**Background**

We fit out packing stations for fruit growers. Workers there lift full harvest crates off the floor and turn them over by hand to empty them. We need a pneumatic gripping and tipping head that hangs from our hand-guided air balancer. It grips one crate, carries it and pours it out over a long side. We build ten a year and buy the parts from job shops.

**Goals**

- Payload 30 kg. The produce may lie 80 mm off the crate's middle, and the crate must not rock on the way.
- Turn the crate through 180 degrees within 3 s, and back.
- The operator sets the head down up to 10 mm off true, with at least 15 mm free at each end of the crate.
- Take crates up to 560 mm long after resetting with hand tools.
- Last 500,000 crates.
- Cost no more than 6,000 euros, assembled.

**Constraints**

- Crate: HDPE, 520 x 316 x 274 mm. Each end wall has 40 mm corner posts, with panels sunk 11 mm between 3 mm ribs at 42 mm pitch; the lowest rib is 47 mm up. The long walls' rim dips to 244 mm over the middle 316 mm.
- Press the end walls with at most 1,000 N, and the rim with at most 400 N.
- Balancer flange: four M10 on a 90 mm square. It gives a "load supported" air signal and needs a "crate gripped" signal before it lifts.
- Mass at most 45 kg; width at most 950 mm in any setting.
- Hand grips 750 to 950 mm above the floor with the crate standing; the operator pushes with up to 200 N.
- Only compressed air, 6 to 7 bar. Floors are wet and dusty.
- Loss of air must neither drop nor turn the crate. A hanging crate can't be released.
- Every powered movement of the head needs both hands on the controls.
- ISO 4414 for the air system, ISO 13851 for two-hand control.

# The design

### What the crate asks for

The crate pours over a long side, so it turns about its length and I grip its short walls. A full crate weighs 30 x 9.81 = 294 N. Wet HDPE may offer a friction coefficient of only 0.2.

| Choice | Option | At the brief's limits | Result |
|---|---|---|---|
| Hold | Rubber pads, friction only | 2 x 0.2 x 630 N = 252 N, under 294 N | slips |
| Hold | Tongues that fill an end panel | held by shape at every angle | chosen |
| Turn | Cylinder on a crank | no torque at either end of a half turn | loses |
| Turn | Cylinder, rack and pinion | the same lever all the way | chosen |
| Clamp cylinder | Outside the jaw | about 1,035 mm at the widest setting | over 950 |
| Clamp cylinder | Above the top plate | 845 mm at the widest setting | chosen |
| Frame | Milled aluminium, bolted | lighter, but many machine hours | loses on price |
| Frame | Laser-cut steel, welded | little machining, no tooling | chosen |

Only the right jaw is driven. The head hangs free and centres itself, so a second driven jaw would buy nothing.

### Gripping without crushing

The clamp is an ISO 15552 cylinder, 50 x 80. At 6 bar it pulls 1,649 mm² x 0.6 = 990 N. The pads sit 295 mm below the guide rods, whose bushes are 97 mm apart, so each bush pair carries 295/97 = 3.04 times the grip. At a friction of 0.08 that costs 2 x 3.04 x 0.08 = 0.49 of the grip. After the seals, about 630 N reaches the crate. At 7 bar with well-greased bushes it is about 900 N. A 63 bore would pass 1,000 N.

The jaw opens 60 mm and keeps 20 mm in reserve for a short crate and for flexing. A floating coupling keeps side load off the piston rod.

Each tongue is 230 x 33 mm and stands 9 mm proud of the rubber, in a panel sunk 11 mm. It has 3 mm of play all round and an 8 mm lead-in, so it finds the panel from 11 mm off. A sprung disc in the left pad pushes the released crate off its tongue.

### Keeping the jaws from spreading

I design for 900 N at the pads.

- **Top plate:** 8 mm steel, 210 mm at its widest. A 30 x 20 x 2 tube welded underneath makes it more than five times as stiff.
- **Left jaw:** a 6 mm plate with two 26 x 4 ribs. Just below the corner gussets the ribs see 900 x 185 / 2,244 = 74 MPa. The plain plate would see 163 MPa.
- **Right jaw:** two 25 x 2.5 square tubes. Below the knee they see 900 x 168 / (2 x 1,353) = 56 MPa.

The left jaw hangs on two M10 bolts in slots and moves 47 mm outward for longer crates.

### Turning the crate under the presser

The crate's middle is 25 mm from the axis, so with the produce 80 mm off the weight acts at up to 105 mm: 294 x 0.105 = 31 N m. A 63 bore cylinder pulls 2,916 mm² x 0.6 = 1,750 N on the pinion's 25 mm pitch radius, which gives 43.7 N m. A 50 bore would give 26 N m. Half a turn takes 78.5 mm of the 80 mm stroke.

The axis is 152 mm up, in the middle of a panel, and 20 mm in front of the crate's middle. The crate tips away from the operator, and its lower front edge swings at √(138² + 152²) = 205 mm. The raised presser plate is 219 mm above the axis, so 14 mm is left. With the axis under the crate's middle the edge would swing at 219 mm and touch. Tipped towards the operator, the rear edge would swing at 234 mm and hit.

The pinion overhangs its bearing by 22 mm. At 7 bar the cylinder pushes 2,180 N, or 2,320 N along the tooth's line of action, and the bored 20 mm shaft sees 2,320 x 22 / 683 = 75 MPa. A bronze roller backs the rack, and two M10 screws set its ends. The right pad idles on two 6204 bearings.

### Steadying the rim

Two 50 bore cylinders press a plate on the rim. Their two rods also stop the plate from turning. At 0.8 bar they push 2 x 1,963 x 0.08 = 314 N. Lips under the plate's ends clear the crate by 6 mm a side and catch it from 18 mm. Lowered first, the presser also sets the pads' height.

### Materials and processes for ten a year

The price aim rules out moulds and castings. Flat plate, sawn tube and turned bar do nearly everything.

| Pieces | Material | Process | What it asks of the shape |
|---|---|---|---|
| Top plate, jaw plates, ribs, gussets | S355 | laser, weld | flat; precise holes made after welding |
| Post, arm, jaw legs, spine | S355 tube | saw | square ends |
| Guide rods | hardened shaft steel | grind, hard chrome | plain cylinder |
| Guide blocks, cylinder bracket | 6061-T6 | saw, mill | bush seats reamed in one pass |
| Bearing housings | 6061-T6 | turn | both seats in one bore |
| Pads | 6061-T6 | mill | tongue in one piece with the plate |
| Presser plate, lips, bridge | 6061-T6 | laser, drill; lips' bevel milled | flat |
| Pad shafts, pinion, roller pin | C45 | turn; pinion hobbed | round |
| Rack | C45 | laser, mill | constant width |
| Ejector piston, rod sleeves | stainless 303 | turn | round |
| Guards, valve box | 5052-H32 | laser, bend | 1.5 mm sheet |
| Regulator bracket | DC01 | laser, bend | 2 mm sheet |
| Facings, buffers | NBR | laser | flat sheet |

Aluminium goes where sections are thick and need no weld, and into the guards and valve box, to hold the mass down. Cylinders, valves, fittings, bushes, bearings and screws are bought.

### Air, tubes and what happens when it fails

A valve island sits in a box on the handlebar's arm; its stop valve shuts the supply and vents the island. A pilot-operated check valve, screwed straight into the clamp cylinder, traps the grip if a tube fails. It has no hand button, which could let a hanging crate go. Blocking valves in both ports of the tipping cylinder lock the angle. Under power the jaw opens only on the balancer's "load supported" signal. A pressure-decay valve passes "crate gripped" only when the clamp's rear chamber is nearly empty. A jaw that shuts on nothing empties it too, so the yoke then trips a plunger valve that cuts the signal. It trips 18.5 mm past the normal grip; with 7 mm of flexing, a crate up to 11 mm short still counts as gripped.

A blocking valve feeds the presser's lower ports. It opens only with both thumbs on their buttons and the crate level; past a check valve the plate would rise on its selector alone. The blocking valves' hand buttons are for faults, with the stop valve shut.

The lines that shut the jaw and lower the plate have no such gate. Only the air shut in on the pistons' other side keeps the jaw open and the plate up. Once it has leaked away, perhaps overnight, the selector alone shuts the jaw with up to 990 N, or lowers the plate: 314 N and 33 N of weight beat the seals' 198 N.

Six 6 mm tubes run down the post. Those to the left jaw arch over the plate, with slack for its resetting.

### Building and servicing it

1. Weld, straighten and drill the frame.
2. Fit the clamp cylinder, the plunger valve in front of it and the guide blocks, then slide in the right jaw with its rods.
3. Build the left jaw with its drive on the bench and bolt it through the slots.
4. Add the presser, valves and tubes, and the guards last.

The left guard comes off with four screws and bares the drive. The bushes are greased from under the plate.

### Check against the brief

| Target | Verdict |
|---|---|
| 30 kg, 80 mm off | to be tested: 31 N m needed at the worst angle; 43.7 N m given at 6 bar, but only about 30 N m if friction and throttling take three tenths; that slows the crate, but throttling takes nothing at a standstill, and friction alone would have to take 1 - 31/43.7 = 29% to stall it; to be tried at 6 bar with the produce 80 mm off |
| Half turn in 3 s | to be tested; throttles set for 2.4 s |
| 10 mm off true | met: tongues 11 mm, lips 18 mm |
| 15 mm free at each end | met: 20 mm, past tongue and ejector |
| Crates to 560 mm | met in reach: 47 mm of setting for the 40 mm needed; the frame's life there is missed, as shown below |
| Steady on the way | to be tested |
| End walls 1,000 N | met as set: the clamp's regulator plate gives 6 bar at most, which is 990 N even without friction |
| Rim 400 N | met as set: about 350 N with the presser's weight; missed if the regulator is turned up to 1.5 bar (about 620 N), so its knob is locked |
| 45 kg | met by estimate, 33 to 38 kg; to be weighed |
| 950 mm wide | met: 797 mm, and 845 mm with the jaw fully out |
| Grips 750 to 950 mm up | met: 850 mm |
| 200 N at the grips | met for a single push: about 43 MPa in the arm and 81 MPa in the handlebar, where S355 yields at 355 MPa; fatigue at the handlebar's weld has to be worked out |
| Balancer flange and signals | flange met; signals provided for, to be tested with the balancer, also with a jaw that shuts on nothing |
| Air only | met: every drive and valve is pneumatic |
| Wet, dusty floors | to be tested; bearings are sealed and guide rods chromed and wiped, but rack and pinion are only blackened, and need a rustproof finish or a greasing plan before release |
| Hold without air; no release while hanging | holding provided for, leakage to be tested; the lock against release provided for, to be tested with the balancer: only air that "load supported" lets through opens the clamp's check valve; bleeding missed: without air the grip can't be freed at all; a bleed that works without air, but only with the crate standing, has to be worked out |
| Both hands for every movement | missed: the tip needs both, but clamp and presser only while their shut-in air lasts, and the balancer's lever takes one hand; two-hand gates for the jaw's closing and the plate's lowering have to be worked out; so has a circuit in which the two-hand valve also gates the balancer's raise and lower signals, with a detented selector for up, hold and down in place of the lever; clamp, tip and presser may move only with it on hold, or the head would rise or sink along with them |
| 500,000 crates | missed by the sum below with the jaw fully out; otherwise to be tested |
| ISO 4414, ISO 13851 | to be assessed; the two-hand valve is type IIIA |
| 6,000 euros | not costed; laser-cut welded plate and standard cylinders serve it, but quotes for all parts and the assembly have yet to be asked for |

The rising presser pushes with about 264 N and stops 6 mm under the frame's tube. That pinch point is open, and I count it as the first thing to improve. It rises only while both thumbs press, so the operator's hands are away. When they let go, the air shut in below the pistons drives the plate on until 1.5 bar has fallen to 0.7 bar, where seals and weight hold it: by up to 2.5/1.7 - 1 = 47% of its way so far. This run-on has to be tested, and a guard for a helper's hands worked out that clears the turning crate.

The life depends on the weld toes at the left jaw's gussets, which are ground smooth. With the jaw fully out I estimate 159 MPa there, still to be tested. In that setting the bolts also sit beyond the end of the spine, and the slotted plate alone carries 233,000 / 2,005 = 116 MPa. By handbook fatigue classes, the spine's end weld stands only about 56 x 4^(1/3) = 89 MPa over 500,000 grips. The gusset's toe stands about 80 x 4^(1/3) = 127 MPa, or 165 MPa ground, before any safety factor. So the spine must reach past the bolts' outermost place, with a deeper bay for it in the left jaw's flange, and the gusseted corner must be made stiffer.

### A jaw locked shut, a hand caught

The model that follows doesn't have the clamp's bleed, the two-hand gates for the jaw's closing and the plate's lowering, the two-hand control of the balancer or the presser's guard. All four hold up the head's release, and so do the frame's fatigue with the jaw fully out and the rust protection of rack and pinion.

design.py (build123d, millimetres) builds the pieces and their assembly, and ends with product, the parts list, where each made piece names the folder of its shop programs. Its other words: bodies: what moves as one, the first standing still; joins: how the copies of a body hold; joints: a tree, each at 0 in the pose drawn; after: joints that move first; holds_by: the pair that keeps a setting, or hand, or load; loose: taken away before the rest moves; stops: copies that meet at the end of a range; couples: gears, screws, belts and cables; followers: pushed along until they touch; springs: their two ends; cables: drawn only; order: each copy with the way it comes from, and how far; show: about six seconds of the product at work; stands: false if it is held, hung or bolted down; mounted: what a wall, door or bench holds; part_of: the larger machine; in_place: wound, tied or threaded where it sits; carries: the load of its use; yearly: how many are made in a year; spec: the ratings, loads, sizes and flows of such a product; aside: pushed off its place meanwhile; drives: what moves each axis; tools: tool points with their payload. Part 1 of 4:

FILE: design.py
"""Pneumatic crate head of a hand-guided manipulator: it clamps a harvest crate, steadies it and tips it over."""

import math

from build123d import *


# The head has just gripped a crate that stands on the floor. x = 0 is the crate's middle, and y = 0 that of the jaws.
UP, DOWN, RIGHT, LEFT, REAR, FRONT = (0, 0, 1), (0, 0, -1), (1, 0, 0), (-1, 0, 0), (0, 1, 0), (0, -1, 0)
ABOVE, BELOW = (Align.CENTER, Align.CENTER, Align.MIN), (Align.CENTER, Align.CENTER, Align.MAX)
SIDES = (-1, 1)

# Standard sizes
CLEAR = {4: 4.5, 5: 5.5, 6: 6.6, 8: 9, 10: 11}  # clearance holes, ISO 273
SUNK = {4: 8.96, 5: 11.2, 10: 22.4}  # countersinks for ISO 10642 heads
WASHER_16 = (17, 30, 3)  # ISO 7089: bore, outside, thickness
BROAD = {6: (6.4, 20, 1.5), 8: (8.4, 24, 2), 10: (10.5, 30, 2.5)}  # broad washers
G18, G14 = (9.73, 0.907), (13.16, 1.337)  # G1/8 and G1/4 ports, ISO 228: diameter, pitch
PORT_DEEP, PORT_STUD, TUBE_IN = 8, 6, 12
TUBE, MAIN_TUBE, PILOT_TUBE = 6, 8, 4
LEAD = 0.5  # lead-in chamfer
RUBBER_GRIP = 0.97  # a rubber bore against what it grips
CUT_PLAY = 0.3  # of a spigot or tenon in a laser-cut hole

# Top plate
PLATE_TOP, TOP_T, PLATE_T = 415, 8, 10  # PLATE_T: of the short, heavy plates
PLATE_UNDER = PLATE_TOP - TOP_T
PLATE_LEFT, PLATE_FRONT, PLATE_REAR = -306, -85, 125
PLATE_RIGHT, PLATE_STEP = 250, 62  # it narrows behind the clamp cylinder
SPINE_W, SPINE_H, SPINE_WALL, SPINE_FROM, SPINE_TO = 30, 20, 2, -278, 245  # a tube under the plate takes the grip's moment
SLOT_FROM, SLOT_TO, SLOT_Y, SET_BOLT_X = -291, -188, 58, -244

# Profile cylinders, 50 bore, with ISO 15552 faces
BORE, CAP, CAP_L, NOTCH, SCREW_SQUARE, SPIGOT, ROD, PORT_FROM_END, CAP_THREAD = 50, 65, 25, 8, 46.5, 40, 20, 14, 18
SEAL_H, SEAL_W, SEAL_LAND, SEAL_PRESS = 5, 4, 1.5, 0.3  # lip seals in all cylinders

# Presser
PRESS_X, PRESS_APART = -40, 145
POST_Y = (PLATE_FRONT + PLATE_REAR) / 2
PRESS_YS = [POST_Y + s * PRESS_APART / 2 for s in SIDES]
PRESS_BODY, PRESS_NOSE, PRESS_SHOULDER, PRESS_FLATS, PRESS_THREAD = 190, 2, 11, 9, 20
PRESS_STROKE, PRESS_RESERVE = 125, 2  # less than the play at the ribs: lowered first, the presser sets the pads' height
PRESS_UP = PRESS_STROKE - PRESS_RESERVE
PRESS_PISTON = (CAP_L - PRESS_BODY, PRESS_BODY - 2 * CAP_L - PRESS_STROKE)  # where it starts, its length
SLEEVE_L, SLEEVE_BORE = 23, 10.5
PRESSER_W, PRESSER_L, PRESSER_T, PRESSER_PITCH = 158, 358, 10, 40
PRESSER_TOP = PLATE_TOP - PRESS_SHOULDER - PRESS_UP - SLEEVE_L
PRESSER_UNDER = PRESSER_TOP - PRESSER_T
LIP_T, LIP_H, LIP_R, LIP_SCREW_X = 15, 42, 5, 58
LIP_LEAD, LIP_BEVEL, LIP_THREAD = 12, 30, 20  # the lips clear the crate by 6 a side, and catch it from 18
LIP_Y = (PRESSER_L - LIP_T) / 2
STRIP_L, STRIP_W, RUBBER_T = 150, 24, 4

# Bridge
BRIDGE_T, BRIDGE_UNDER = 8, PLATE_TOP + PRESS_BODY
BRIDGE_NOTCH = 42  # round the post

# Post, arm and handlebar
POST, POST_WALL, POST_L, POST_DRAIN = 40, 2, 460, (PRESS_X, POST_Y + 7)
CARRIER, CARRIER_T, CARRIER_SQUARE, CARRIER_VENT = 120, 8, 90, 30  # the balancer's flange, four M10
ARM, ARM_WALL, ARM_L = 30, 1.5, 310
BAR_D, BAR_WALL, BAR_L, BAR_Y, BAR_Z, GRIP_L = 22, 1.5, 520, -290, 850, 115  # in front of the crate's sweep
BAR_HOLE = BAR_D + 0.5  # the bar lies on its bottom
TAB_L, TAB_W, TAB_T, TAB_SCREW = 26, 20, 4, 17

# Valve box on the arm, with places from the middle of its underside
BOX_W, BOX_L, BOX_H, BOX_T = 260, 124, 60, 1.5
BOX_Y, BOX_Z = BOX_L / 2 - ARM_L, BAR_Z + ARM / 2
ISLAND_Y, ISLAND_L, ISLAND_W, ISLAND_H, STATION = 38, 200, 40, 36, 40
COLUMNS = [k * STATION for k in range(-2, 3)]  # its stations: tip, presser, clamp, stop, lift
ROWS, PORT_STRIP_H, PORT_STRIP_OUT, SIDE_PORT, SIGNAL_X = (15, 27), 24, 6, 13, 70  # its ports
PANEL_NECK, PANEL_OUT, PANEL_NUT = 22, 8, 2.5  # 22 mm panel fittings, IEC 60947
OPERATOR_STEM = (12, 6)
BUTTON_Z, BUTTON_L, BUTTON_W, BUTTON_PORT = 25, 28, 30, 7
TWO_HAND_Y, TWO_HAND_L, TWO_HAND_W, TWO_HAND_H = -15, 80, 40, 36
GROMMET, GROMMET_X, GROMMET_Z = (8, 4.4, 12), -114, 30  # hole, bore, outside

# Clamp
CLAMP_Z, CLAMP_FACE = 450, 228
CLAMP_STROKE, CLAMP_RESERVE = 80, 20  # frame, pads and crate give 7 under the grip; the rest follows a short crate
CLAMP_BODY, CLAMP_NOSE, CLAMP_TAIL, CLAMP_SHOULDER, CLAMP_STUD = 106 + CLAMP_STROKE, 27, 4, 37, 32  # ISO 15552
CLAMP_PISTON = (CAP_L - CLAMP_BODY, CLAMP_BODY - 2 * CAP_L - CLAMP_STROKE)
LUG_W, LUG_H, TENON_W, MAST_W, MAST_THREAD = 68, 70, 40, 20, 14
LUG_GATE = ROD + 1  # the rod goes in from the rear, as the post stands behind the cylinder
GUIDE_Y, GUIDE_D, GUIDE_FROM = 60, 20, 43
GUIDE_PLAY, GUIDE_TIGHT = 0.04, 0.03  # f7 in the bushes; the end is pressed into its boss
GUIDE_FLAT, GUIDE_FLAT_L = 9.6, 7  # the set screw's seat: from the axis, its length
BLOCK, BLOCK_FROM, PACKER_T = 40, 162, 12
BLOCK_L = 117  # it reaches out over the jaw's cap
BLOCK_X = BLOCK_FROM + BLOCK_L / 2
GUIDE_Z = PLATE_TOP + PACKER_T + BLOCK / 2
BLOCK_ROW = 14.5
BLOCK_SCREWS = [(x - BLOCK_L / 2, s * BLOCK_ROW) for x in (11, 68) for s in SIDES]
BLOCK_DOWELS = [(x - BLOCK_L / 2, s * BLOCK_ROW) for x, s in zip((26, 53), SIDES)]
BLOCK_THREAD, DOWEL_D, DOWEL_L, DOWEL_DEEP, DOWEL_TIGHT = 14.5, 6, 30, 11, 0.02
BUSH_OD, BUSH_L = 23, 15  # wrapped bushes, ISO 3547, in H7 seats
WIPER_OD, WIPER_L = 26, 4  # sealing rings G 20 x 26 x 4
NIPPLE_AT, NIPPLE_ROOM = 39.5 - BLOCK_L / 2, 18  # grease nipples, DIN 71412 A M6, reached from under the plate
BUFFER_D = 32  # the empty jaw squeezes it by a quarter

# Right jaw
JAW_W, JAW_FOOT = 170, 7
LEG, LEG_WALL, LEG_OUT, LEG_TOP, PLUG_HEAD = 25, 2.5, 297, 405, 4
LEG_Y, LEG_L, LEG_GAP = (JAW_W - LEG) / 2, LEG_TOP - JAW_FOOT, JAW_W - 2 * LEG
JAW_CAP_T, YOKE_IN, YOKE_TOP = 15, 302, 484  # high enough to trip the shut valve
YOKE_FOOT = LEG_TOP + JAW_CAP_T
KNEE_H, KNEE_TOE, KNEE_FLARE = 85, 12, 20  # gussets between the legs
WELD_STEP, WELD_LAND = 1.5, 7  # for corner welds and beside fillets
YOKE_W = JAW_W - 2 * WELD_STEP
BOSS_D, BOSS_COLLAR, BOSS_L, BOSS_SCREW = 28, 34, 22, 16
GUIDE_L, GUIDE_FLAT_AT = YOKE_IN + BOSS_L - GUIDE_FROM, YOKE_IN + BOSS_SCREW - GUIDE_FROM
COUPLING_D, COUPLING_AF, COUPLING_HEAD, COUPLING_FLOAT, COUPLING_HOLE = 22, 32, 6, 0.8, 24
COUPLING_NECK = PLATE_T + COUPLING_FLOAT
CROSS_H, CROSS_X = 92, 286

# Left jaw
JAW_T, JAW_IN, JAW_FLANGE_END, JAW_R = 6, -302, -216, 5
JAW_OUT, JAW_TOP, JAW_END = JAW_IN - JAW_T, PLATE_UNDER - PLATE_T, JAW_FOOT + 5
FLANGE_BAY_L, FLANGE_BAY_W = 70, 40  # just clears the spine and its welds
GUSSET_W, GUSSET_H, GUSSET_R = 28, 60, 8
RIB_W, RIB_T = 26, 4  # two ribs under the guard make the jaw a channel
RIB_FOOT_W, RIB_FOOT_H, RIB_TAPER = 64, 28, 80  # the foot carries the stop lug over its whole length
GUARD_SCREW_X, GUARD_SCREW_ZS = -326, (35, 370)

# Crate
CRATE_L, CRATE_W, CRATE_H, CRATE_WALL, CRATE_RIB, CRATE_POST, CRATE_END_POST = 520, 316, 274, 3, 11, 67, 40
CRATE_RIM, CRATE_DIP = PRESSER_UNDER - RUBBER_T, (158, 178)
CRATE_ROW, CRATE_ROWS, CRATE_VENT, CRATE_VENT_PITCH = 42, 47, (5, 28), 14  # the ribs run round all four walls

# Tipping drive
AXIS_Z, TIP_ANGLE = CRATE_ROWS + 2.5 * CRATE_ROW, 180  # midway between two ribs
MODULE, TEETH, PRESSURE_ANGLE, BACKLASH, FACE_W = 2, 25, 20, 0.15, 20
PITCH_R, PITCH = MODULE * TEETH / 2, MODULE * math.pi
RACK_TRAVEL = PITCH_R * math.radians(TIP_ANGLE)
PINION_L, PINION_HUB = 32, 36
KEY_W, KEY_L, KEY_SHAFT, KEY_HUB = 6, 28, 3.5, 2.8  # DIN 6885
RACK_FOOT, RACK_HEAD, RACK_BACK, RACK_WAIST, RACK_GAPS = -16, 167, 30, 100, range(-2, 16)  # from the pitch point
RACK_NOSE, RACK_STOP_Y, RACK_THREAD = (131, 147, 25), 15, 20  # nose: from, to, reach
ROLLER_D, ROLLER_RIM, ROLLER_FLANGE, ROLLER_PLAY, PIN_D, PIN_FOOT, PIN_PLAY, PIN_THREAD = 26, 30, 2.5, 1.5, 16, 24, 0.05, 22
ROLLER_L, ROLLER_Y = FACE_W + 2 * (ROLLER_FLANGE + ROLLER_PLAY), -PITCH_R - RACK_BACK - ROLLER_D / 2
RACK_Z = AXIS_Z - RACK_TRAVEL  # the rod is out; drawn in, it tips the crate away from the operator
STOP_LUG_L, STOP_LUG_REAR = 58, -20
STOP_LUG_RELIEF = 18  # keeps the lug's weld off the guard screw's thread

# Limit valves above the raised presser and under the rack's foot, and the shut valve in front of the yoke
LIMIT_ENDS, LIMIT_W, LIMIT_H, LIMIT_SCREW = (-26, 14), 18, 18, 8.5
PLUNGER_D, PLUNGER_OUT, PLUNGER_STROKE, PLUNGER_TRIP = 4, 10, 4, 2
UP_VALVE_Y, LEVEL_VALVE_Y = 52, -52
STOP_LUG_TOP = RACK_Z + RACK_FOOT + PLUNGER_TRIP - PLUNGER_OUT - LIMIT_H
SHUT_PRESSED, SHUT_Z, STAND_W = 3.5, 479, 26  # the empty jaw trips the shut valve before its buffers touch
SHUT_X = YOKE_IN - CLAMP_RESERVE + SHUT_PRESSED - PLUNGER_OUT - LIMIT_H
STAND_L = SHUT_X - CLAMP_FACE - PLATE_T

# Tipping cylinder, 63 bore, with ISO 21287 faces
TIP_X, TIP_Y, TIP_TOP, TIP_BORE, TIP_SIDE, TIP_SQUARE, TIP_ROD = -349, -35.5, 465, 63, 75.5, 56.5, 16
TIP_STROKE, TIP_SHOULDER, TIP_STUD, TIP_WALL, TIP_PORT_X, TIP_PORT_END = 80, 8, 22, 18, 10, 12
TIP_BODY, TIP_RECESS, TIP_SINK = 49 + TIP_STROKE, 6, 9
TIP_PISTON = (TIP_WALL - TIP_BODY, TIP_BODY - 2 * TIP_WALL - TIP_STROKE)
TIP_FACE, TIP_RESERVE = TIP_TOP - TIP_BODY, (TIP_STROKE - RACK_TRAVEL) / 2
BRACKET_BOLT_Z, BRACKET_BOLT_Y = 310, 37
BRACKET_DOWEL_Y, BRACKET_DOWEL_D, BRACKET_DOWEL_L = 28, 4, 16  # under the washers
BRACKET_W, BRACKET_L, BRACKET_H, BRACKET_LEG, BRACKET_SHELF, BRACKET_HOLE = 90, 79, 41, 18, 12, 24
BRACKET_R, BRACKET_THREAD = 2, 14
TIP_REACH = JAW_OUT - TIP_X
PIN_SHOULDER = TIP_REACH - ROLLER_L / 2

# The pads press on the crate's corner posts; a tongue fills the panel between two ribs and both posts
PAD_L, PAD_H, PAD_END_H, PAD_MIDDLE, PAD_R, DRIVE_T, IDLER_T = 260, 84, 60, 80, 4, 10, 5
DRIVE_BACK, IDLER_BACK = (CRATE_L / 2 + RUBBER_T + t for t in (DRIVE_T, IDLER_T))
RIB_PLAY, TONGUE_OUT, TONGUE_LEAD = 3, 9, 8  # all round, so that it finds the panel from 11 off
TONGUE_L, TONGUE_H = CRATE_W - 2 * (CRATE_END_POST + RIB_PLAY), CRATE_ROW - CRATE_WALL - 2 * RIB_PLAY
PAD_PILOT, PAD_PILOT_DEEP, PAD_CIRCLE, PAD_COUNTERBORE, PAD_GRIP = 18, 3, 34, 9.5, 6
FACING_EDGE, FACING_L = 1, 76
DETENT_D, DETENT_L, DETENT_BALL, DETENT_STROKE, DETENT_GAP, DIMPLE = 8, 18, 4.5, 1.5, 0.4, 3.6  # holds the free right pad level

# An ejector in the left pad pushes the released crate and the floating head apart, so that the tongue comes free
EJECTOR_D, EJECTOR_T, EJECTOR_LEAD, EJECTOR_TRAVEL = 56, 3, 2, 11
GAP_R = 3  # in the tongue's gap the plate alone carries the grip, so the gap's roots are round
EJECTOR_GAP, EJECTOR_IN = EJECTOR_D + 2 * GAP_R, RUBBER_T - EJECTOR_T
EJECTOR_BORE, PISTON_PLAY, PISTON_L, STEM_D, STEM_HOLE, STEM_THREAD, TOMMY_D, TOMMY_AT = 12, 0.1, 18, 9, 9.5, 7.5, 2.5, 10
STEM_L = EJECTOR_IN + DRIVE_T - PAD_PILOT_DEEP + EJECTOR_TRAVEL
SPRING_OD, SPRING_WIRE, SPRING_COILS, SPRING_FREE, SPRING_L = 11, 1.5, 14, 52, 31  # 78 N in, 37 N out
SPRING_FROM = EJECTOR_TRAVEL - PAD_PILOT_DEEP + PISTON_L

# The pads' bearings, with lengths outward from the pad's back
HUB_D, HUB_L, SHOULDER_D, SHOULDER_END = 44, 6, 26, 9
BEARING_ID, BEARING_OD, BEARING_W, BEARING_RING = 20, 47, 14, 28.6  # 6204, sealed on both sides
SEAT_TIGHT, PINION_PLAY, PILOT_PLAY = 0.01, 0.02, 0.1  # shafts k6 and fixed outer rings K7; pinion seat g6
HOUSING_D, HOUSING_FLANGE, HOUSING_FLANGE_T, HOUSING_CIRCLE, HOUSING_MOUTH, HOUSING_LIP, HOUSING_EYE = 58, 84, 8, 71, 3, 3, 41
LONG_SPACER, SEAT_RELIEF, SEAT_SLIDE = 23, 19.8, 0.02  # the floating outer ring is H7
PINION_FROM = -TIP_X - FACE_W / 2 - DRIVE_BACK
SHORT_SPACER = PINION_FROM - SHOULDER_END - LONG_SPACER - 2 * BEARING_W
SHAFT_THREAD, RELIEF_W, RELIEF_D = 25, 3, 13.7  # M16 x 1.5 with a DIN 76 relief
BORE_CLIP = dict(t=1.75, slot=1.85, groove=49.5, lug=6.4, b=4.4, hole=2.5, gap=7.3)  # DIN 472, 47
SHAFT_CLIP = dict(t=1.2, slot=1.3, groove=19, lug=4, b=2.6, hole=2, gap=3.6)  # DIN 471, 20
PIN_CLIP = dict(t=1, slot=1.1, groove=15.2, lug=3.7, b=2.2, hole=1.7, gap=3.3)  # DIN 471, 16
CLIP_END, ROLLER_FLOAT = 3.5, 0.1

# Guards
GUARD_T, GUARD_R = 1.5, 3
LEFT_GUARD_X, LEFT_GUARD_D, LEFT_GUARD_TOP = -409, 99, PLATE_UNDER - 2
LEFT_GUARD_W, LEFT_GUARD_H, LEFT_GUARD_Z = JAW_W + 2 * GUARD_T, LEFT_GUARD_TOP - JAW_FOOT, (LEFT_GUARD_TOP + JAW_FOOT) / 2
RIGHT_GUARD_X, RIGHT_GUARD_TOP, RIGHT_GUARD_L, RIGHT_GUARD_W, RIGHT_GUARD_H = 288.5, 517, 199, 175, 114
GUARD_BACK_XS, GUARD_BACK_THREAD = (197, 242), 11  # two screws in the plate's rear edge
SEAM = 0.3  # between folded walls; the right guard's corners are welded and ground, but drawn open

# Regulator and fittings
REG_X, REG_Z, REG_ROLL, REG_SIDE, REG_L, REG_NECK, REG_NUT, REG_KNOB_END = -137, 443, 32, 42, 34, 30, 7, 58
REG_BRACKET_W, REG_BRACKET_FOOT, REG_BRACKET_T, REG_SCREW_X, REG_SCREW_Y = 45, 33, 2, 15, -25
GAUGE_D, GAUGE_DEEP, GAUGE_NECK = 39, 26, 8
SPLIT_X, SPLIT_Y, SPLIT_H, SPLIT_PITCH, SPLIT_SCREW, SPLIT_EAR = -136, 72, 28, 11, 13, 3  # distributor
TEE_ARM, PILOT_TEE_ARM = 18, 15
LINE_D, LINE_L, POST_TIE_Z = 16, 50, 785  # valves in the tubes down the post, and the tie above them
SENSOR_STUB, SENSING_DROP = 10, 70  # the grip sensor from the island, and its tee under the clamp's blocking valve
PILOT_HOLE, PILOT_HOLE_D, PILOT_TIE = (-70, 25), 10, (-160, 27)  # the pilot tubes' way under the plate
PILOT_SLOT_YS, PILOT_SLOT_Z, PILOT_SLOT_W = (22, 32, 37), 380, 8  # and through the left jaw
TIE_X, TIE_Y, TIE_H, TIE_EYE, TIE_FOOT = -238, 106, 10, 12, 2
# banjo fittings: thread, body diameter, height, height of the outlet, its reach, tube
KNOB_THROTTLE = (G14, 15, 30, 14, 36, TUBE)
THROTTLE = (G14, 18, 20, 8, 28, TUBE)
BLOCKING_VALVE = (G18, 14, 26, 10, 20, TUBE)
CHECK_VALVE = (G14, 20, 31, 8, 26, TUBE)
ELBOW = (G18, 14, 18, 11, 22, MAIN_TUBE)
LONG_ELBOW = (G18, 14, 31, 24, 22, MAIN_TUBE)
PILOT_H, BLOCKING_PILOT_H, PILOT_REACH = 22, 20, 20


def at(x, y, z, axis=UP, side=None):
    """A place whose z points along axis and whose x points to side."""
    return Location(Plane((x, y, z), side or (REAR if abs(axis[0]) == 1 else RIGHT), axis))


def square(pitch, x=0, y=0):
    return [(x + a * pitch / 2, y + b * pitch / 2) for a in SIDES for b in SIDES]


def polar(r, degrees):
    return r * math.cos(math.radians(degrees)), r * math.sin(math.radians(degrees))


PRESS_SCREWS = [p for y in PRESS_YS for p in square(SCREW_SQUARE, PRESS_X, y)]
BRIDGE_SCREWS = [(x - PRESS_X, y - POST_Y) for x, y in PRESS_SCREWS]
LUG_SCREWS = square(SCREW_SQUARE, 0, CLAMP_Z - PLATE_TOP)
LIP_SCREWS = [(a * LIP_SCREW_X, b * LIP_Y) for a in SIDES for b in SIDES]
GUIDE_SCREWS = [(BLOCK_X + x, s * GUIDE_Y + y) for s in SIDES for x, y in BLOCK_SCREWS]
GUIDE_DOWELS = [(BLOCK_X + x, y - GUIDE_Y) for x, y in BLOCK_DOWELS]  # front block only; the rear one is tightened once the rods run free
REG_SCREWS = [(REG_X + s * REG_SCREW_X, REG_SCREW_Y) for s in SIDES]
SPLIT_SCREWS = [(SPLIT_X, SPLIT_Y + s * SPLIT_SCREW) for s in SIDES]
TIE_SCREWS = [(x, y + TIE_EYE) for x, y in ((TIE_X, TIE_Y), PILOT_TIE)]
NIPPLES = [(BLOCK_X + NIPPLE_AT, s * GUIDE_Y) for s in SIDES]
UP_VALVE_SCREWS = [(PRESS_X + s * LIMIT_SCREW, UP_VALVE_Y) for s in SIDES]
LEVEL_VALVE_SCREWS = [(s * LIMIT_SCREW - TIP_REACH, LEVEL_VALVE_Y - TIP_Y) for s in SIDES]
PRESSER_HOLES = [(PRESS_X + k * PRESSER_PITCH, y - POST_Y) for k in range(3) for y in PRESS_YS]
HOUSING_SCREWS = [polar(HOUSING_CIRCLE / 2, a) for a in range(45, 360, 90)]
DETENT = (HOUSING_CIRCLE / 2, 0)
PAD_SCREWS = [polar(PAD_CIRCLE / 2, a) for a in range(0, 360, 60)]
IDLER_SCREWS = PAD_SCREWS[::3]
BRACKET_BOLTS = [(TIP_Y + s * BRACKET_BOLT_Y, BRACKET_BOLT_Z) for s in SIDES]
BRACKET_DOWELS = [(TIP_Y + s * BRACKET_DOWEL_Y, BRACKET_BOLT_Z) for s in SIDES]
RIB_SCREWS = [(GUARD_SCREW_X - JAW_OUT, z - JAW_TOP) for z in GUARD_SCREW_ZS]
VALVE_SCREW_XS = [s * (ARM / 2 + TAB_SCREW) for s in SIDES]
VALVE_SCREWS = [(x, y) for y in (ISLAND_Y, TWO_HAND_Y) for x in VALVE_SCREW_XS]
LUG_X = CLAMP_FACE + PLATE_T / 2

# Holes in edges and walls, each in its piece's coordinates
GUARD_BACK_HOLES = [at(x, RIGHT_GUARD_W / 2 - GUARD_T, TOP_T / 2, REAR) for x in GUARD_BACK_XS]
MAST_HOLE = at(0, RIGHT_GUARD_TOP - GUARD_T - PLATE_TOP, PLATE_T / 2, REAR)
STAND_HOLES = [at(STAND_L, s * LIMIT_SCREW, 0, RIGHT) for s in SIDES]
ARM_BAR_HOLE = at(ARM / 2, (BAR_HOLE - BAR_D) / 2, -BAR_Y, RIGHT)
TOMMY_HOLE = at(STEM_D / 2, 0, TOMMY_AT, RIGHT)
LIP_HOLES = [at(s * LIP_SCREW_X, 0, LIP_T / 2, REAR) for s in SIDES]
BOSS_HOLE = at(BOSS_COLLAR / 2, 0, BOSS_SCREW, RIGHT)
RACK_HOLES = [at(RACK_HEAD, TIP_Y + PITCH_R, FACE_W / 2, RIGHT), at(RACK_NOSE[1], RACK_STOP_Y, FACE_W / 2, RIGHT)]


# ---------------------------------------------------------------- shared features


def holes(points, d):
    """Round holes in the open sketch."""
    with Locations(*points):
        Circle(d / 2, mode=Mode.SUBTRACT)


def bores(places, d, deep):
    """Blind holes in the open part; each place's z points out of the metal."""
    with Locations(*places):
        Cylinder(d / 2, deep, align=BELOW, mode=Mode.SUBTRACT)


def countersinks(places, d, deep):
    """Clearance holes for ISO 10642 screws in the open part."""
    with Locations(*places):
        CounterSinkHole(CLEAR[d] / 2, SUNK[d] / 2, deep, 90)


def span(x0, x1, y0, y1, r=0, mode=Mode.ADD):
    """A rectangle between its edges, in the open sketch."""
    with Locations(((x0 + x1) / 2, (y0 + y1) / 2)):
        if r:
            RectangleRounded(x1 - x0, y1 - y0, r, mode=mode)
        else:
            Rectangle(x1 - x0, y1 - y0, mode=mode)


def turned(profile):
    """A round piece from its half section, as (radius, z)."""
    with BuildPart() as piece:
        with BuildSketch(Plane.XZ):
            Polygon(*profile, align=None)
        revolve(axis=Axis.Z)
    return piece.part


def ring(bore, outside, length, lead=0):
    with BuildPart() as piece:
        Cylinder(outside / 2, length, align=ABOVE)
        Hole(bore / 2)
        if lead:
            chamfer(piece.edges().filter_by(GeomType.CIRCLE), lead)
    return piece.part


def box_tube(width, height, wall, length):
    """EN 10219; its corners are two walls round."""
    with BuildPart() as tube:
        with BuildSketch():
            RectangleRounded(width, height, 2 * wall)
            RectangleRounded(width - 2 * wall, height - 2 * wall, wall, mode=Mode.SUBTRACT)
        extrude(amount=length)
    return tube.part


def tray(length, width, depth, t, walls):
    """Sheet on z = 0 with walls folded up toward the given angles; outer sizes, inside radius t."""
    half = {0: length / 2, 90: width / 2, 180: length / 2, 270: width / 2}
    flat = {a: h - 2 * t * (a in walls) for a, h in half.items()}
    with BuildPart() as sheet:
        with BuildSketch():
            span(-flat[180], flat[0], -flat[270], flat[90])
        extrude(amount=t)
        for a in walls:
            out, along = Vector(polar(1, a)), Vector(polar(1, a + 90))
            before, after = (a - 90) % 360, (a + 90) % 360
            with BuildSketch(Plane(out * flat[a] + along * flat[after] + Vector(0, 0, 2 * t), out, -along)):
                Circle(2 * t)
                Circle(t, mode=Mode.SUBTRACT)
                span(0, 2 * t, -2 * t, 0, mode=Mode.INTERSECT)
                span(t, 2 * t, 0, t)
            extrude(amount=flat[before] + flat[after])
            with BuildSketch(Plane(out * (half[a] - t), along, out)) as wall:
                ends = [half[n] - (t + SEAM) * (n in walls) for n in (before, after)]
                span(-ends[0], ends[1], 3 * t, depth)
                corners = wall.vertices().group_by(Axis.Y)[-1].sort_by(Axis.X)
                free = [corner for corner, n in zip(corners, (before, after)) if n not in walls]
                if free:
                    fillet(free, GUARD_R)
            extrude(amount=t)
    return sheet.part


# ---------------------------------------------------------------- frame


def make_top_plate():
    back = RIGHT_GUARD_W / 2 - GUARD_T
    with BuildPart() as plate:
        with BuildSketch() as outline:
            span(PLATE_LEFT, PLATE_STEP, PLATE_FRONT, PLATE_REAR)
            span(PLATE_STEP, PLATE_RIGHT, PLATE_FRONT, back)
            fillet(outline.vertices().sort_by_distance((PLATE_STEP, back))[1:], 3)
            fillet(outline.vertices().sort_by_distance((PLATE_STEP, back))[0], 30)
            with Locations(*[((SLOT_FROM + SLOT_TO) / 2, s * SLOT_Y) for s in SIDES]):
                SlotCenterToCenter(SLOT_TO - SLOT_FROM, CLEAR[10], mode=Mode.SUBTRACT)
            with Locations((LUG_X, 0)):
                Rectangle(PLATE_T + CUT_PLAY, TENON_W + CUT_PLAY, mode=Mode.SUBTRACT)
            holes([(PRESS_X, y) for y in PRESS_YS], SPIGOT + CUT_PLAY)  # ISO 15552 spigots
            holes(PRESS_SCREWS, CLEAR[8])
            holes(GUIDE_SCREWS, CLEAR[6])
            holes(GUIDE_DOWELS, DOWEL_D - DOWEL_TIGHT)
            holes(REG_SCREWS, 5)
            holes(SPLIT_SCREWS + TIE_SCREWS + UP_VALVE_SCREWS, 4)
            holes(NIPPLES, NIPPLE_ROOM)
            holes([PILOT_HOLE, POST_DRAIN], PILOT_HOLE_D)
        extrude(amount=TOP_T)
        bores(GUARD_BACK_HOLES, 4, GUARD_BACK_THREAD)
    return plate.part


def make_spine():
    return box_tube(SPINE_W, SPINE_H, SPINE_WALL, SPINE_TO - SPINE_FROM)


def make_cylinder_lug():
    """Carries the clamp cylinder; its mast carries the right guard."""
    axis, top = CLAMP_Z - PLATE_TOP, MAST_HOLE.position.Y
    with BuildPart() as lug:
        with BuildSketch() as outline:
            span(-LUG_W / 2, LUG_W / 2, 0, LUG_H)
            span(-MAST_W / 2, MAST_W / 2, LUG_H, top)
            fillet(outline.vertices().group_by(Axis.Y)[1], 5)
            span(-TENON_W / 2, TENON_W / 2, -TOP_T / 2, 0)
            holes([(0, axis)], SPIGOT + CUT_PLAY)  # ISO 15552 spigot
            span(0, LUG_W, axis - LUG_GATE / 2, axis + LUG_GATE / 2, mode=Mode.SUBTRACT)
            holes(LUG_SCREWS, CLEAR[8])
        extrude(amount=PLATE_T)
        bores([MAST_HOLE], 6, MAST_THREAD)
    return lug.part


def make_valve_stand():
    """Cut from the jaw cap's plate, on the cylinder lug's face; it carries the valve that an empty jaw trips."""
    with BuildPart() as stand:
        Box(STAND_L, STAND_W, JAW_CAP_T, align=(Align.MIN, Align.CENTER, Align.CENTER))
        bores(STAND_HOLES, 4, 10)
    return stand.part


def make_packer():
    with BuildPart() as packer:
        with BuildSketch():
            span(BLOCK_FROM - BLOCK_X, PLATE_RIGHT - BLOCK_X, -BLOCK / 2, BLOCK / 2, 1)
            holes(BLOCK_SCREWS + BLOCK_DOWELS, CLEAR[6])
            holes([(NIPPLE_AT, 0)], NIPPLE_ROOM)
        extrude(amount=PACKER_T)
    return packer.part


def make_guide_block():
    with BuildPart() as block:
        Box(BLOCK_L, BLOCK, BLOCK, align=ABOVE)
        bores([at(BLOCK_L / 2, 0, BLOCK / 2, RIGHT)], BUSH_OD, BLOCK_L)
        bores([at(-BLOCK_L / 2, 0, BLOCK / 2, LEFT)], WIPER_OD, WIPER_L)
        rims = block.edges().filter_by(GeomType.CIRCLE).group_by(Axis.X)
        chamfer([rims[0][0], rims[1].sort_by(SortBy.RADIUS)[0], rims[2][0]], LEAD)
        bores([at(x, y, 0, DOWN) for x, y in BLOCK_SCREWS], 6, BLOCK_THREAD)
        bores([at(x, y, 0, DOWN) for x, y in BLOCK_DOWELS], DOWEL_D, DOWEL_DEEP)
        bores([at(NIPPLE_AT, 0, 0, DOWN)], 6, BLOCK / 2)
    return block.part


def make_bridge():
    """Ties the presser cylinders' upper ends; it slides off the post, which carries the head."""
    with BuildPart() as bridge:
        with BuildSketch():
            RectangleRounded(CAP, PRESS_APART + CAP, 2)
            holes(BRIDGE_SCREWS, CLEAR[8])
            span(-CAP, BRIDGE_NOTCH / 2, -BRIDGE_NOTCH / 2, BRIDGE_NOTCH / 2, 4, Mode.SUBTRACT)
        extrude(amount=BRIDGE_T)
    return bridge.part


def make_post():
    return box_tube(POST, POST, POST_WALL, POST_L)


def make_arm():
    with BuildPart() as arm:
        add(box_tube(ARM, ARM, ARM_WALL, ARM_L))
        bores([ARM_BAR_HOLE], BAR_HOLE, ARM)
    return arm.part


def make_carrier_flange():
    with BuildPart() as flange:
        with BuildSketch() as outline:
            Rectangle(CARRIER, CARRIER)
            with PolarLocations(CARRIER / 2, 4):
                Circle(CARRIER / 4 - 2, mode=Mode.SUBTRACT)  # saves weight
            fillet(outline.vertices().filter_by(lambda v: max(abs(v.X), abs(v.Y)) > CARRIER / 2 - 1), 6)
            holes(square(CARRIER_SQUARE), CLEAR[10])
            holes([(0, 0)], CARRIER_VENT)
        extrude(amount=CARRIER_T)
    return flange.part


def make_handlebar():
    return ring(BAR_D - 2 * BAR_WALL, BAR_D, BAR_L)


def make_box_tab():
    """Four on the arm carry the valve box and the valves in it."""
    with BuildPart() as tab:
        with BuildSketch() as outline:
            span(0, TAB_L, -TAB_W / 2, TAB_W / 2)
            fillet(outline.vertices().group_by(Axis.X)[-1], 4)
            holes([(TAB_SCREW, 0)], CLEAR[5])
        extrude(amount=TAB_T)
    return tab.part


def make_valve_box():
    """The island's ports stand out through the window in its rear wall."""
    with BuildPart() as box:
        add(tray(BOX_W, BOX_L, BOX_H, BOX_T, (0, 90, 180, 270)))
        bores([at(x, y, 0, DOWN) for x, y in VALVE_SCREWS], CLEAR[5], BOX_T)
        with BuildSketch(Plane(at(0, BOX_L / 2, BOX_T + sum(ROWS) / 2, REAR))):
            RectangleRounded(ISLAND_L + 1, PORT_STRIP_H + 1, 2)
        extrude(amount=-BOX_T, mode=Mode.SUBTRACT)
        bores([at(GROMMET_X, BOX_L / 2, GROMMET_Z, REAR)], GROMMET[0], BOX_T)
        bores([at(s * BOX_W / 2, BAR_Y - BOX_Y, BUTTON_Z, (s, 0, 0)) for s in SIDES], PANEL_NECK + CUT_PLAY, BOX_T)
    return box.part


def make_box_cover():
    with BuildPart() as cover:
        with BuildSketch():
            RectangleRounded(BOX_W, BOX_L, GUARD_R)
            holes([(x, ISLAND_Y) for x in COLUMNS], PANEL_NECK + CUT_PLAY)
        extrude(amount=BOX_T)
    return cover.part


def make_right_guard():
    """Its top lies on z = 0, and y points to the front."""
    with BuildPart() as guard:
        add(tray(RIGHT_GUARD_L, RIGHT_GUARD_W, RIGHT_GUARD_H, GUARD_T, (0, 90, 270)))
        bores([at(LUG_X - RIGHT_GUARD_X, 0, 0, DOWN)], CLEAR[6], GUARD_T)
        drop = RIGHT_GUARD_TOP - PLATE_TOP + TOP_T / 2
        bores([at(x - RIGHT_GUARD_X, -RIGHT_GUARD_W / 2, drop, FRONT) for x in GUARD_BACK_XS], 5, GUARD_T)
    return guard.part


def make_regulator_bracket():
    t, axis = REG_BRACKET_T, REG_Z - PLATE_TOP
    with BuildPart() as bracket:
        with Locations((0, -REG_BRACKET_FOOT / 2)):
            add(tray(REG_BRACKET_W, REG_BRACKET_FOOT, axis + GUARD_R, t, (90,)))
        split(bisect_by=Plane.XY.offset(axis), keep=Keep.BOTTOM)
        with BuildSketch(Plane((0, 0, axis), RIGHT, FRONT)):
            Circle(REG_BRACKET_W / 2)
            span(-REG_BRACKET_W, REG_BRACKET_W, 0, REG_BRACKET_W, mode=Mode.INTERSECT)
        extrude(amount=t)
        bores([at(0, 0, axis, REAR)], REG_NECK + CUT_PLAY, t)  # M30 x 1.5 neck
        bores([at(x - REG_X, y, t) for x, y in REG_SCREWS], CLEAR[5], t)
    return bracket.part


# ---------------------------------------------------------------- presser


def make_presser_plate():
    with BuildPart() as plate:
        with BuildSketch():
            RectangleRounded(PRESSER_W, PRESSER_L, 1)
            holes(LIP_SCREWS, CLEAR[8])
        extrude(amount=PRESSER_T)
        countersinks([at(x, y, 0, DOWN) for x, y in PRESSER_HOLES], 10, PRESSER_T)  # flush, clear of the turning crate
    return plate.part


def make_presser_lip():
    """Hangs from y = 0; the bevel on its inner face leads it over the crate's rim."""
    with BuildPart() as lip:
        with BuildSketch() as outline:
            span(-PRESSER_W / 2, PRESSER_W / 2, -LIP_H, 0)
            fillet(outline.vertices().group_by(Axis.Y)[0], LIP_R)
        extrude(amount=LIP_T)
        split(bisect_by=Plane((0, -LIP_H, LIP_T - LIP_LEAD), RIGHT, (0, *polar(1, 90 + LIP_BEVEL))), keep=Keep.BOTTOM)
        bores(LIP_HOLES, 8, LIP_THREAD)
    return lip.part


def make_rim_strip():
    with BuildPart() as strip:
        with BuildSketch():
            RectangleRounded(STRIP_L, STRIP_W, 2)
        extrude(amount=RUBBER_T)
    return strip.part


def make_rod_sleeve():
    return ring(SLEEVE_BORE, ROD, SLEEVE_L, LEAD)


# ---------------------------------------------------------------- right jaw


def make_jaw_leg():
    return box_tube(LEG, LEG, LEG_WALL, LEG_L)


def make_jaw_cap():
    """Welded onto both legs and their gussets, through the legs' whole wall on the crate's side; it carries the yoke."""
    with BuildPart() as cap:
        with BuildSketch() as outline:
            span(LEG_OUT - LEG - YOKE_IN, PLATE_T + WELD_LAND, -YOKE_W / 2, YOKE_W / 2)
            bay = LEG_GAP / 2 - JAW_T - WELD_LAND
            span(-YOKE_W, -WELD_LAND, -bay, bay, 15, Mode.SUBTRACT)
            ends = outline.vertices().group_by(Axis.X)
            fillet(ends[0] + ends[-1], 2 * LEG_WALL - WELD_STEP)
        extrude(amount=JAW_CAP_T)
    return cap.part


def make_leg_gusset():
    """Hangs from the cap at y = 0, on the leg's inner side; x = 0 is the leg's outer face."""
    inner, knee = 2 * LEG_WALL - LEG, YOKE_IN - LEG_OUT
    with BuildPart() as gusset:
        with BuildSketch() as outline:
            Polygon((inner, 0), (inner, -KNEE_H), (inner + KNEE_TOE, -KNEE_H), (knee, -KNEE_FLARE), (knee + PLATE_T, 0), align=None)
            fillet(outline.vertices().group_by(Axis.Y)[0], 4)
        extrude(amount=JAW_T)
    return gusset.part


def make_yoke():
    """Its foot, on y = 0, stands on the jaw's cap."""
    with BuildPart() as yoke:
        with BuildSketch() as outline:
            span(-YOKE_W / 2, YOKE_W / 2, 0, YOKE_TOP - YOKE_FOOT)
            fillet(outline.vertices().group_by(Axis.Y)[-1], 20)
            holes([(s * GUIDE_Y, GUIDE_Z - YOKE_FOOT) for s in SIDES], BOSS_D + CUT_PLAY)
            holes([(0, CLAMP_Z - YOKE_FOOT)], COUPLING_HOLE)
        extrude(amount=PLATE_T)
    return yoke.part


def boss_outside():
    r, big = BOSS_D / 2, BOSS_COLLAR / 2
    return [(r - LEAD, 0), (r, LEAD), (r, PLATE_T), (big, PLATE_T), (big, BOSS_L - LEAD), (big - LEAD, BOSS_L)]


def make_yoke_boss():
    r = (GUIDE_D - GUIDE_TIGHT) / 2
    with BuildPart() as boss:
        add(turned([*boss_outside(), (r, BOSS_L), (r, LEAD), (r + LEAD, 0)]))
        bores([BOSS_HOLE], 6, BOSS_COLLAR / 2)
    return boss.part


def make_cross_plate():
    with BuildPart() as plate:
        with BuildSketch():
            Rectangle(LEG_GAP, CROSS_H)
            holes([(0, 0)], HOUSING_D + CUT_PLAY)
            holes(HOUSING_SCREWS, 6)
            holes([DETENT], CLEAR[DETENT_D])
            span(0, DETENT[0], -CLEAR[DETENT_D] / 2, CLEAR[DETENT_D] / 2, mode=Mode.SUBTRACT)  # a notch for the ball plunger
        extrude(amount=JAW_T)
    return plate.part


def make_guide_rod():
    with BuildPart() as rod:
        Cylinder((GUIDE_D - GUIDE_PLAY) / 2, GUIDE_L, align=ABOVE)
        with Locations((0, 0, GUIDE_L)):
            Cylinder(GUIDE_D / 2, BOSS_L, align=BELOW)
        ends = rod.edges().filter_by(GeomType.CIRCLE).sort_by(Axis.Z)
        chamfer([ends[0], ends[-1]], 2 * LEAD)
        with Locations(at(GUIDE_FLAT, 0, GUIDE_FLAT_AT, RIGHT)):
            Box(GUIDE_D, GUIDE_FLAT_L, GUIDE_D, align=ABOVE, mode=Mode.SUBTRACT)
    return rod.part


def make_buffer():
    return ring(GUIDE_D * RUBBER_GRIP, BUFFER_D, RUBBER_T)


def make_coupling_sleeve():
    """Screws onto the M16 x 1.5 piston rod and floats in the yoke, so that the rod takes no side load."""
    with BuildPart() as sleeve:
        Cylinder(COUPLING_D / 2, COUPLING_NECK, align=ABOVE)
        chamfer(sleeve.edges().sort_by(Axis.Z)[0], LEAD)
        with BuildSketch(Plane.XY.offset(COUPLING_NECK)):
            RegularPolygon(COUPLING_AF / 2, 6, major_radius=False)
        extrude(amount=COUPLING_HEAD)
        Hole(16 / 2)
    return sleeve.part


# ---------------------------------------------------------------- left jaw


def make_jaw_plate():
    """The tipping axis passes through its origin."""
    with BuildPart() as plate:
        with BuildSketch() as outline:
            span(-JAW_W / 2, JAW_W / 2, JAW_END - AXIS_Z, JAW_TOP - AXIS_Z)
            fillet(outline.vertices().group_by(Axis.Y)[0], JAW_R)
            holes([(0, 0)], HOUSING_D + CUT_PLAY)
            holes(HOUSING_SCREWS, 6)
            holes([(ROLLER_Y, 0)] + [(y, z - AXIS_Z) for y, z in BRACKET_BOLTS], CLEAR[8])
            holes([(y, z - AXIS_Z) for y, z in BRACKET_DOWELS], BRACKET_DOWEL_D - DOWEL_TIGHT)
            with Locations(((PILOT_SLOT_YS[0] + PILOT_SLOT_YS[-1]) / 2, PILOT_SLOT_Z - AXIS_Z)):
                SlotCenterToCenter(PILOT_SLOT_YS[-1] - PILOT_SLOT_YS[0], PILOT_SLOT_W, mode=Mode.SUBTRACT)
        extrude(amount=JAW_T)
    return plate.part


def make_jaw_rib():
    """Stands on the jaw plate's outer face, from its top edge down; the guard is screwed to it."""
    sole = JAW_END + JAW_R - JAW_TOP
    instep = sole + RIB_FOOT_H
    with BuildPart() as rib:
        with BuildSketch() as outline:
            Polygon((0, 0), (-RIB_W, 0), (-RIB_W, instep + RIB_TAPER), (-RIB_FOOT_W, instep), (-RIB_FOOT_W, sole), (0, sole), align=None)
            fillet(outline.vertices().sort_by(Axis.X)[:-2], JAW_R)
            holes(RIB_SCREWS, 6)
        extrude(amount=RIB_T)
    return rib.part


def make_jaw_flange():
    with BuildPart() as flange:
        with BuildSketch() as outline:
            span(JAW_OUT - SET_BOLT_X, JAW_FLANGE_END - SET_BOLT_X, -JAW_W / 2, JAW_W / 2)
            with Locations((JAW_FLANGE_END - SET_BOLT_X, 0)):
                RectangleRounded(2 * FLANGE_BAY_L, FLANGE_BAY_W, JAW_R, mode=Mode.SUBTRACT)
            fillet(outline.vertices().group_by(Axis.X)[-1], 3)
            holes([(0, s * SLOT_Y) for s in SIDES], 10)
        extrude(amount=PLATE_T)
    return flange.part


def make_gusset():
    with BuildPart() as gusset:
        with BuildSketch() as outline:
            span(0, GUSSET_W, -GUSSET_H, 0)
            fillet(outline.vertices().sort_by_distance((GUSSET_W, -GUSSET_H))[0], GUSSET_R)
        extrude(amount=JAW_T)
    return gusset.part


def make_stop_lug():
    """Fills the corner between the jaw plate and its front rib; y = 0 lies under the rack's rod."""
    front, rear = RIB_T - JAW_W / 2 - TIP_Y, STOP_LUG_REAR - TIP_Y
    with BuildPart() as lug:
        with BuildSketch() as outline:
            span(-STOP_LUG_L, 0, front, rear)
            fillet(outline.vertices().sort_by_distance((-STOP_LUG_L, rear))[0], 10)
            holes([(GUARD_SCREW_X - JAW_OUT, front)], STOP_LUG_RELIEF)
            holes([(-TIP_REACH, 0)], 10)
            holes(LEVEL_VALVE_SCREWS, 4)
        extrude(amount=PLATE_T)
    return lug.part


def make_left_guard():
    """Its back lies on z = 0, and y points up."""
    with BuildPart() as guard:
        add(tray(LEFT_GUARD_W, LEFT_GUARD_H, LEFT_GUARD_D, GUARD_T, (0, 180, 270)))  # a floor keeps fingers from the lower stop
        screw = GUARD_SCREW_X - LEFT_GUARD_X
        bores([at(s * LEFT_GUARD_W / 2, z - LEFT_GUARD_Z, screw, (s, 0, 0)) for s in SIDES for z in GUARD_SCREW_ZS], 8, GUARD_T)
    return guard.part


# ---------------------------------------------------------------- tipping drive


def make_cylinder_bracket():
    """The cylinder stands on z = 0, about the origin."""
    with BuildPart() as bracket:
        with BuildSketch():
            span(TIP_REACH - BRACKET_L, TIP_REACH, -BRACKET_W / 2, BRACKET_W / 2, BRACKET_R)
        extrude(amount=-BRACKET_H)
        with BuildSketch(Plane.XY.offset(-BRACKET_SHELF)):
            span(-BRACKET_L, TIP_REACH - BRACKET_LEG, -BRACKET_W, BRACKET_W)
        extrude(amount=-BRACKET_H, mode=Mode.SUBTRACT)
        Hole(BRACKET_HOLE / 2)
        bores([at(x, y, 0) for x, y in square(TIP_SQUARE)], 6, BRACKET_THREAD)  # ISO 21287, 63 bore
        bores([at(TIP_REACH, y - TIP_Y, z - TIP_FACE, RIGHT) for y, z in BRACKET_BOLTS], 8, BRACKET_LEG)
        bores([at(TIP_REACH, y - TIP_Y, z - TIP_FACE, RIGHT) for y, z in BRACKET_DOWELS], BRACKET_DOWEL_D, BRACKET_LEG)
    return bracket.part


def rack_outline(stock=0):
    """The pitch line is y = 0, and x = 0 meets the pinion when the crate is upside down."""
    neck, (low, high, reach), back, tips = 2 * (TIP_Y + PITCH_R), RACK_NOSE, -RACK_BACK - stock, MODULE + stock
    with BuildSketch() as outline:
        Polygon((RACK_FOOT, back), (RACK_WAIST - stock, back), (RACK_WAIST + RACK_BACK + neck, neck), (RACK_HEAD, neck), (RACK_HEAD, 0),
                (high, 0), (high, reach), (low, reach), (low, MODULE), (RACK_WAIST + 4, MODULE), (RACK_WAIST, tips), (RACK_FOOT, tips), align=None)
        fillet(outline.vertices().filter_by_position(Axis.X, low, high), 4)
    return outline.sketch


def make_rack():
    slope, root = math.tan(math.radians(PRESSURE_ANGLE)), 1.25 * MODULE
    with BuildPart() as rack:
        extrude(rack_outline(), amount=FACE_W)
        with BuildSketch():
            with Locations(*[(k * PITCH, 0) for k in RACK_GAPS]):
                narrow, wide = PITCH / 4 - root * slope, PITCH / 4 + root * slope
                Polygon((-narrow, -root), (narrow, -root), (wide, root), (-wide, root), align=None)
        extrude(amount=FACE_W, mode=Mode.SUBTRACT)
        bores(RACK_HOLES[:1], 12, RACK_THREAD)  # M12 x 1.25 piston rod
        bores(RACK_HOLES[1:], 10, RACK_NOSE[1] - RACK_NOSE[0])
    return rack.part


def make_pinion():
    base, root, tip = PITCH_R * math.cos(math.radians(PRESSURE_ANGLE)), PITCH_R - 1.25 * MODULE, PITCH_R + MODULE

    def flank(r, side):
        roll = [math.acos(min(base / radius, 1)) for radius in (PITCH_R, r)]
        half = (PITCH / 2 - BACKLASH) / (2 * PITCH_R) + (math.tan(roll[0]) - roll[0]) - (math.tan(roll[1]) - roll[1])
        return polar(r, side * math.degrees(half))

    with BuildSketch() as tooth:
        with BuildLine():
            for side in SIDES:
                Spline([flank(base + (tip - base) * k / 5, side) for k in range(6)])
            ThreePointArc(flank(tip, -1), (tip, 0), flank(tip, 1))
            Polyline(flank(base, -1), flank(root - 1, -1), flank(root - 1, 1), flank(base, 1))
        make_face()
    with BuildPart() as pinion:
        with BuildSketch():
            Circle(root)
            with PolarLocations(0, TEETH):
                add(tooth.sketch)
        extrude(amount=FACE_W)
        Cylinder(PINION_HUB / 2, PINION_L, align=ABOVE)
        Hole(BEARING_ID / 2)
        chamfer(pinion.edges().filter_by(GeomType.CIRCLE).filter_by(lambda e: e.is_closed and abs(e.center().Z - FACE_W) > 1), LEAD)
        with BuildSketch():
            span(0, BEARING_ID / 2 + KEY_HUB, -KEY_W / 2, KEY_W / 2)
        extrude(amount=PINION_L, mode=Mode.SUBTRACT)
    return pinion.part


def make_roller():
    """Backs the rack. Its flanges stand well clear of the rack's rolled faces: the piston rod sets the rack's line."""
    with BuildPart() as roller:
        add(ring(PIN_D, ROLLER_RIM, ROLLER_L, LEAD))
        with Locations((0, 0, ROLLER_FLANGE)):
            add(ring(ROLLER_D, 2 * ROLLER_RIM, ROLLER_L - 2 * ROLLER_FLANGE), mode=Mode.SUBTRACT)
    return roller.part


PIN_GROOVE = PIN_SHOULDER + ROLLER_L + ROLLER_FLOAT


def pin_outside():
    r, foot, end = (PIN_D - PIN_PLAY) / 2, PIN_FOOT / 2, PIN_GROOVE + CLIP_END
    return [(foot - LEAD, 0), (foot, LEAD), (foot, PIN_SHOULDER - ROLLER_FLOAT), (r, PIN_SHOULDER - ROLLER_FLOAT), (r, end - LEAD), (r - LEAD, end)]


def make_roller_pin():
    with BuildPart() as pin:
        add(turned([(0, 0), *pin_outside(), (0, PIN_GROOVE + CLIP_END)]))
        with Locations((0, 0, PIN_GROOVE)):
            add(ring(PIN_CLIP["groove"], PIN_FOOT, PIN_CLIP["slot"]), mode=Mode.SUBTRACT)
        bores([at(0, 0, 0, DOWN)], 8, PIN_THREAD)
    return pin.part


SPIGOT_L = PAD_PILOT_DEEP - LEAD
IDLER_GROOVE = SHOULDER_END + 2 * BEARING_W

THREAD_FROM = PINION_FROM + PINION_L - 1


def hub_outside():
    """What both pad shafts share: spigot, hub and bearing shoulder."""
    spigot, hub = (PAD_PILOT - PILOT_PLAY) / 2, HUB_D / 2
    return [(spigot - LEAD, -SPIGOT_L), (spigot, LEAD - SPIGOT_L), (spigot, 0), (hub - LEAD, 0), (hub, LEAD), (hub, HUB_L - LEAD), (hub - LEAD, HUB_L),
            (SHOULDER_D / 2, HUB_L), (SHOULDER_D / 2, SHOULDER_END), ((BEARING_ID + SEAT_TIGHT) / 2, SHOULDER_END)]


def idler_shaft_outside():
    seat, end = (BEARING_ID + SEAT_TIGHT) / 2, IDLER_GROOVE + CLIP_END
    return [*hub_outside(), (seat, end - LEAD), (seat - LEAD, end)]


def drive_shaft_outside():
    seat, pinion, step, end = (BEARING_ID + SEAT_TIGHT) / 2, (BEARING_ID - PINION_PLAY) / 2, PINION_FROM - SHORT_SPACER, THREAD_FROM + SHAFT_THREAD
    return [*hub_outside(), (seat, step), (pinion, step + 1), (pinion, THREAD_FROM - LEAD), (pinion - LEAD, THREAD_FROM), (8, THREAD_FROM), (8, end - 1), (7, end)]


def pad_shaft(outside, screws):
    with BuildPart() as shaft:
        add(turned([(0, outside[0][1]), *outside, (0, outside[-1][1])]))
        bores([at(x, y, HUB_L) for x, y in screws], 5, HUB_L)
    return shaft.part


def make_idler_shaft():
    with BuildPart() as shaft:
        add(pad_shaft(idler_shaft_outside(), IDLER_SCREWS))
        with Locations((0, 0, IDLER_GROOVE)):
            add(ring(SHAFT_CLIP["groove"], SHOULDER_D, SHAFT_CLIP["slot"]), mode=Mode.SUBTRACT)
    return shaft.part


KEY_AT = PINION_FROM + KEY_L / 2 + 0.5


def make_drive_shaft():
    with BuildPart() as shaft:
        add(pad_shaft(drive_shaft_outside(), PAD_SCREWS))
        bores([at(0, 0, -SPIGOT_L, DOWN)], EJECTOR_BORE, SPIGOT_L + SPRING_FROM + SPRING_L)
        chamfer(shaft.edges().group_by(Axis.Z)[0].sort_by(SortBy.RADIUS)[0], LEAD)
        with Locations((0, 0, SHOULDER_END + BEARING_W)):
            add(ring(SEAT_RELIEF, SHOULDER_D, LONG_SPACER), mode=Mode.SUBTRACT)
        with Locations((0, 0, THREAD_FROM)):
            add(ring(RELIEF_D, SHOULDER_D, RELIEF_W), mode=Mode.SUBTRACT)
        with BuildSketch(Plane((BEARING_ID / 2 - KEY_SHAFT, 0, KEY_AT), UP, RIGHT)):
            SlotOverall(KEY_L, KEY_W)
        extrude(amount=KEY_W, mode=Mode.SUBTRACT)
    return shaft.part


DRIVE_SEAT, IDLER_SEAT = -JAW_IN - DRIVE_BACK, CROSS_X - IDLER_BACK  # of the housings' flanges
DRIVE_HOUSING = (DRIVE_SEAT, LONG_SPACER, 1)  # the flange's seat, gap between the bearings, bearings behind the circlip
IDLER_HOUSING = (IDLER_SEAT, 0, 2)


def housing_section(seat, gap, held):
    """Outside, inside and the start of the circlip's groove. The bore is H7 up to the groove and K7 behind it; the lip takes the clamping thrust."""
    r, flange, floor = HOUSING_D / 2, HOUSING_FLANGE / 2, SHOULDER_END + 2 * BEARING_W + gap
    loose, tight = (BEARING_OD + SEAT_SLIDE) / 2, (BEARING_OD - SEAT_TIGHT) / 2
    end, back, groove = floor + HOUSING_LIP, seat - HOUSING_FLANGE_T, floor - held * BEARING_W - BORE_CLIP["slot"]
    outside = [(r - LEAD, HOUSING_MOUTH), (r, HOUSING_MOUTH + LEAD), (r, back), (flange - LEAD, back), (flange, back + LEAD),
               (flange, seat - LEAD), (flange - LEAD, seat), (r, seat), (r, end - 2 * LEAD), (r - 2 * LEAD, end)]
    inside = [(loose + LEAD, HOUSING_MOUTH), (loose, HOUSING_MOUTH + 2 * LEAD), (loose, groove + LEAD), (tight, groove + 2 * LEAD),
              (tight, floor), (HOUSING_EYE / 2, floor), (HOUSING_EYE / 2, end)]
    return outside, inside, groove


def housing(seat, *bearings):
    outside, inside, groove = housing_section(seat, *bearings)
    with BuildPart() as body:
        add(turned(outside + inside[::-1]))
        with Locations((0, 0, groove)):
            Cylinder(BORE_CLIP["groove"] / 2, BORE_CLIP["slot"], align=ABOVE, mode=Mode.SUBTRACT)
        bores([at(x, y, seat) for x, y in HOUSING_SCREWS], CLEAR[6], HOUSING_FLANGE_T)
    return body.part


def make_drive_housing():
    """Lip and circlip locate the far bearing; the one at the pad sits on the shaft's shoulder and floats in the bore."""
    return housing(*DRIVE_HOUSING)


def make_idler_housing():
    with BuildPart() as body:
        add(housing(*IDLER_HOUSING))
        bores([at(*DETENT, IDLER_SEAT)], DETENT_D, HOUSING_FLANGE_T)
    return body.part


SPACER_BORE = BEARING_ID + 0.2


def make_long_spacer():
    return ring(SPACER_BORE, SHOULDER_D, LONG_SPACER, LEAD)
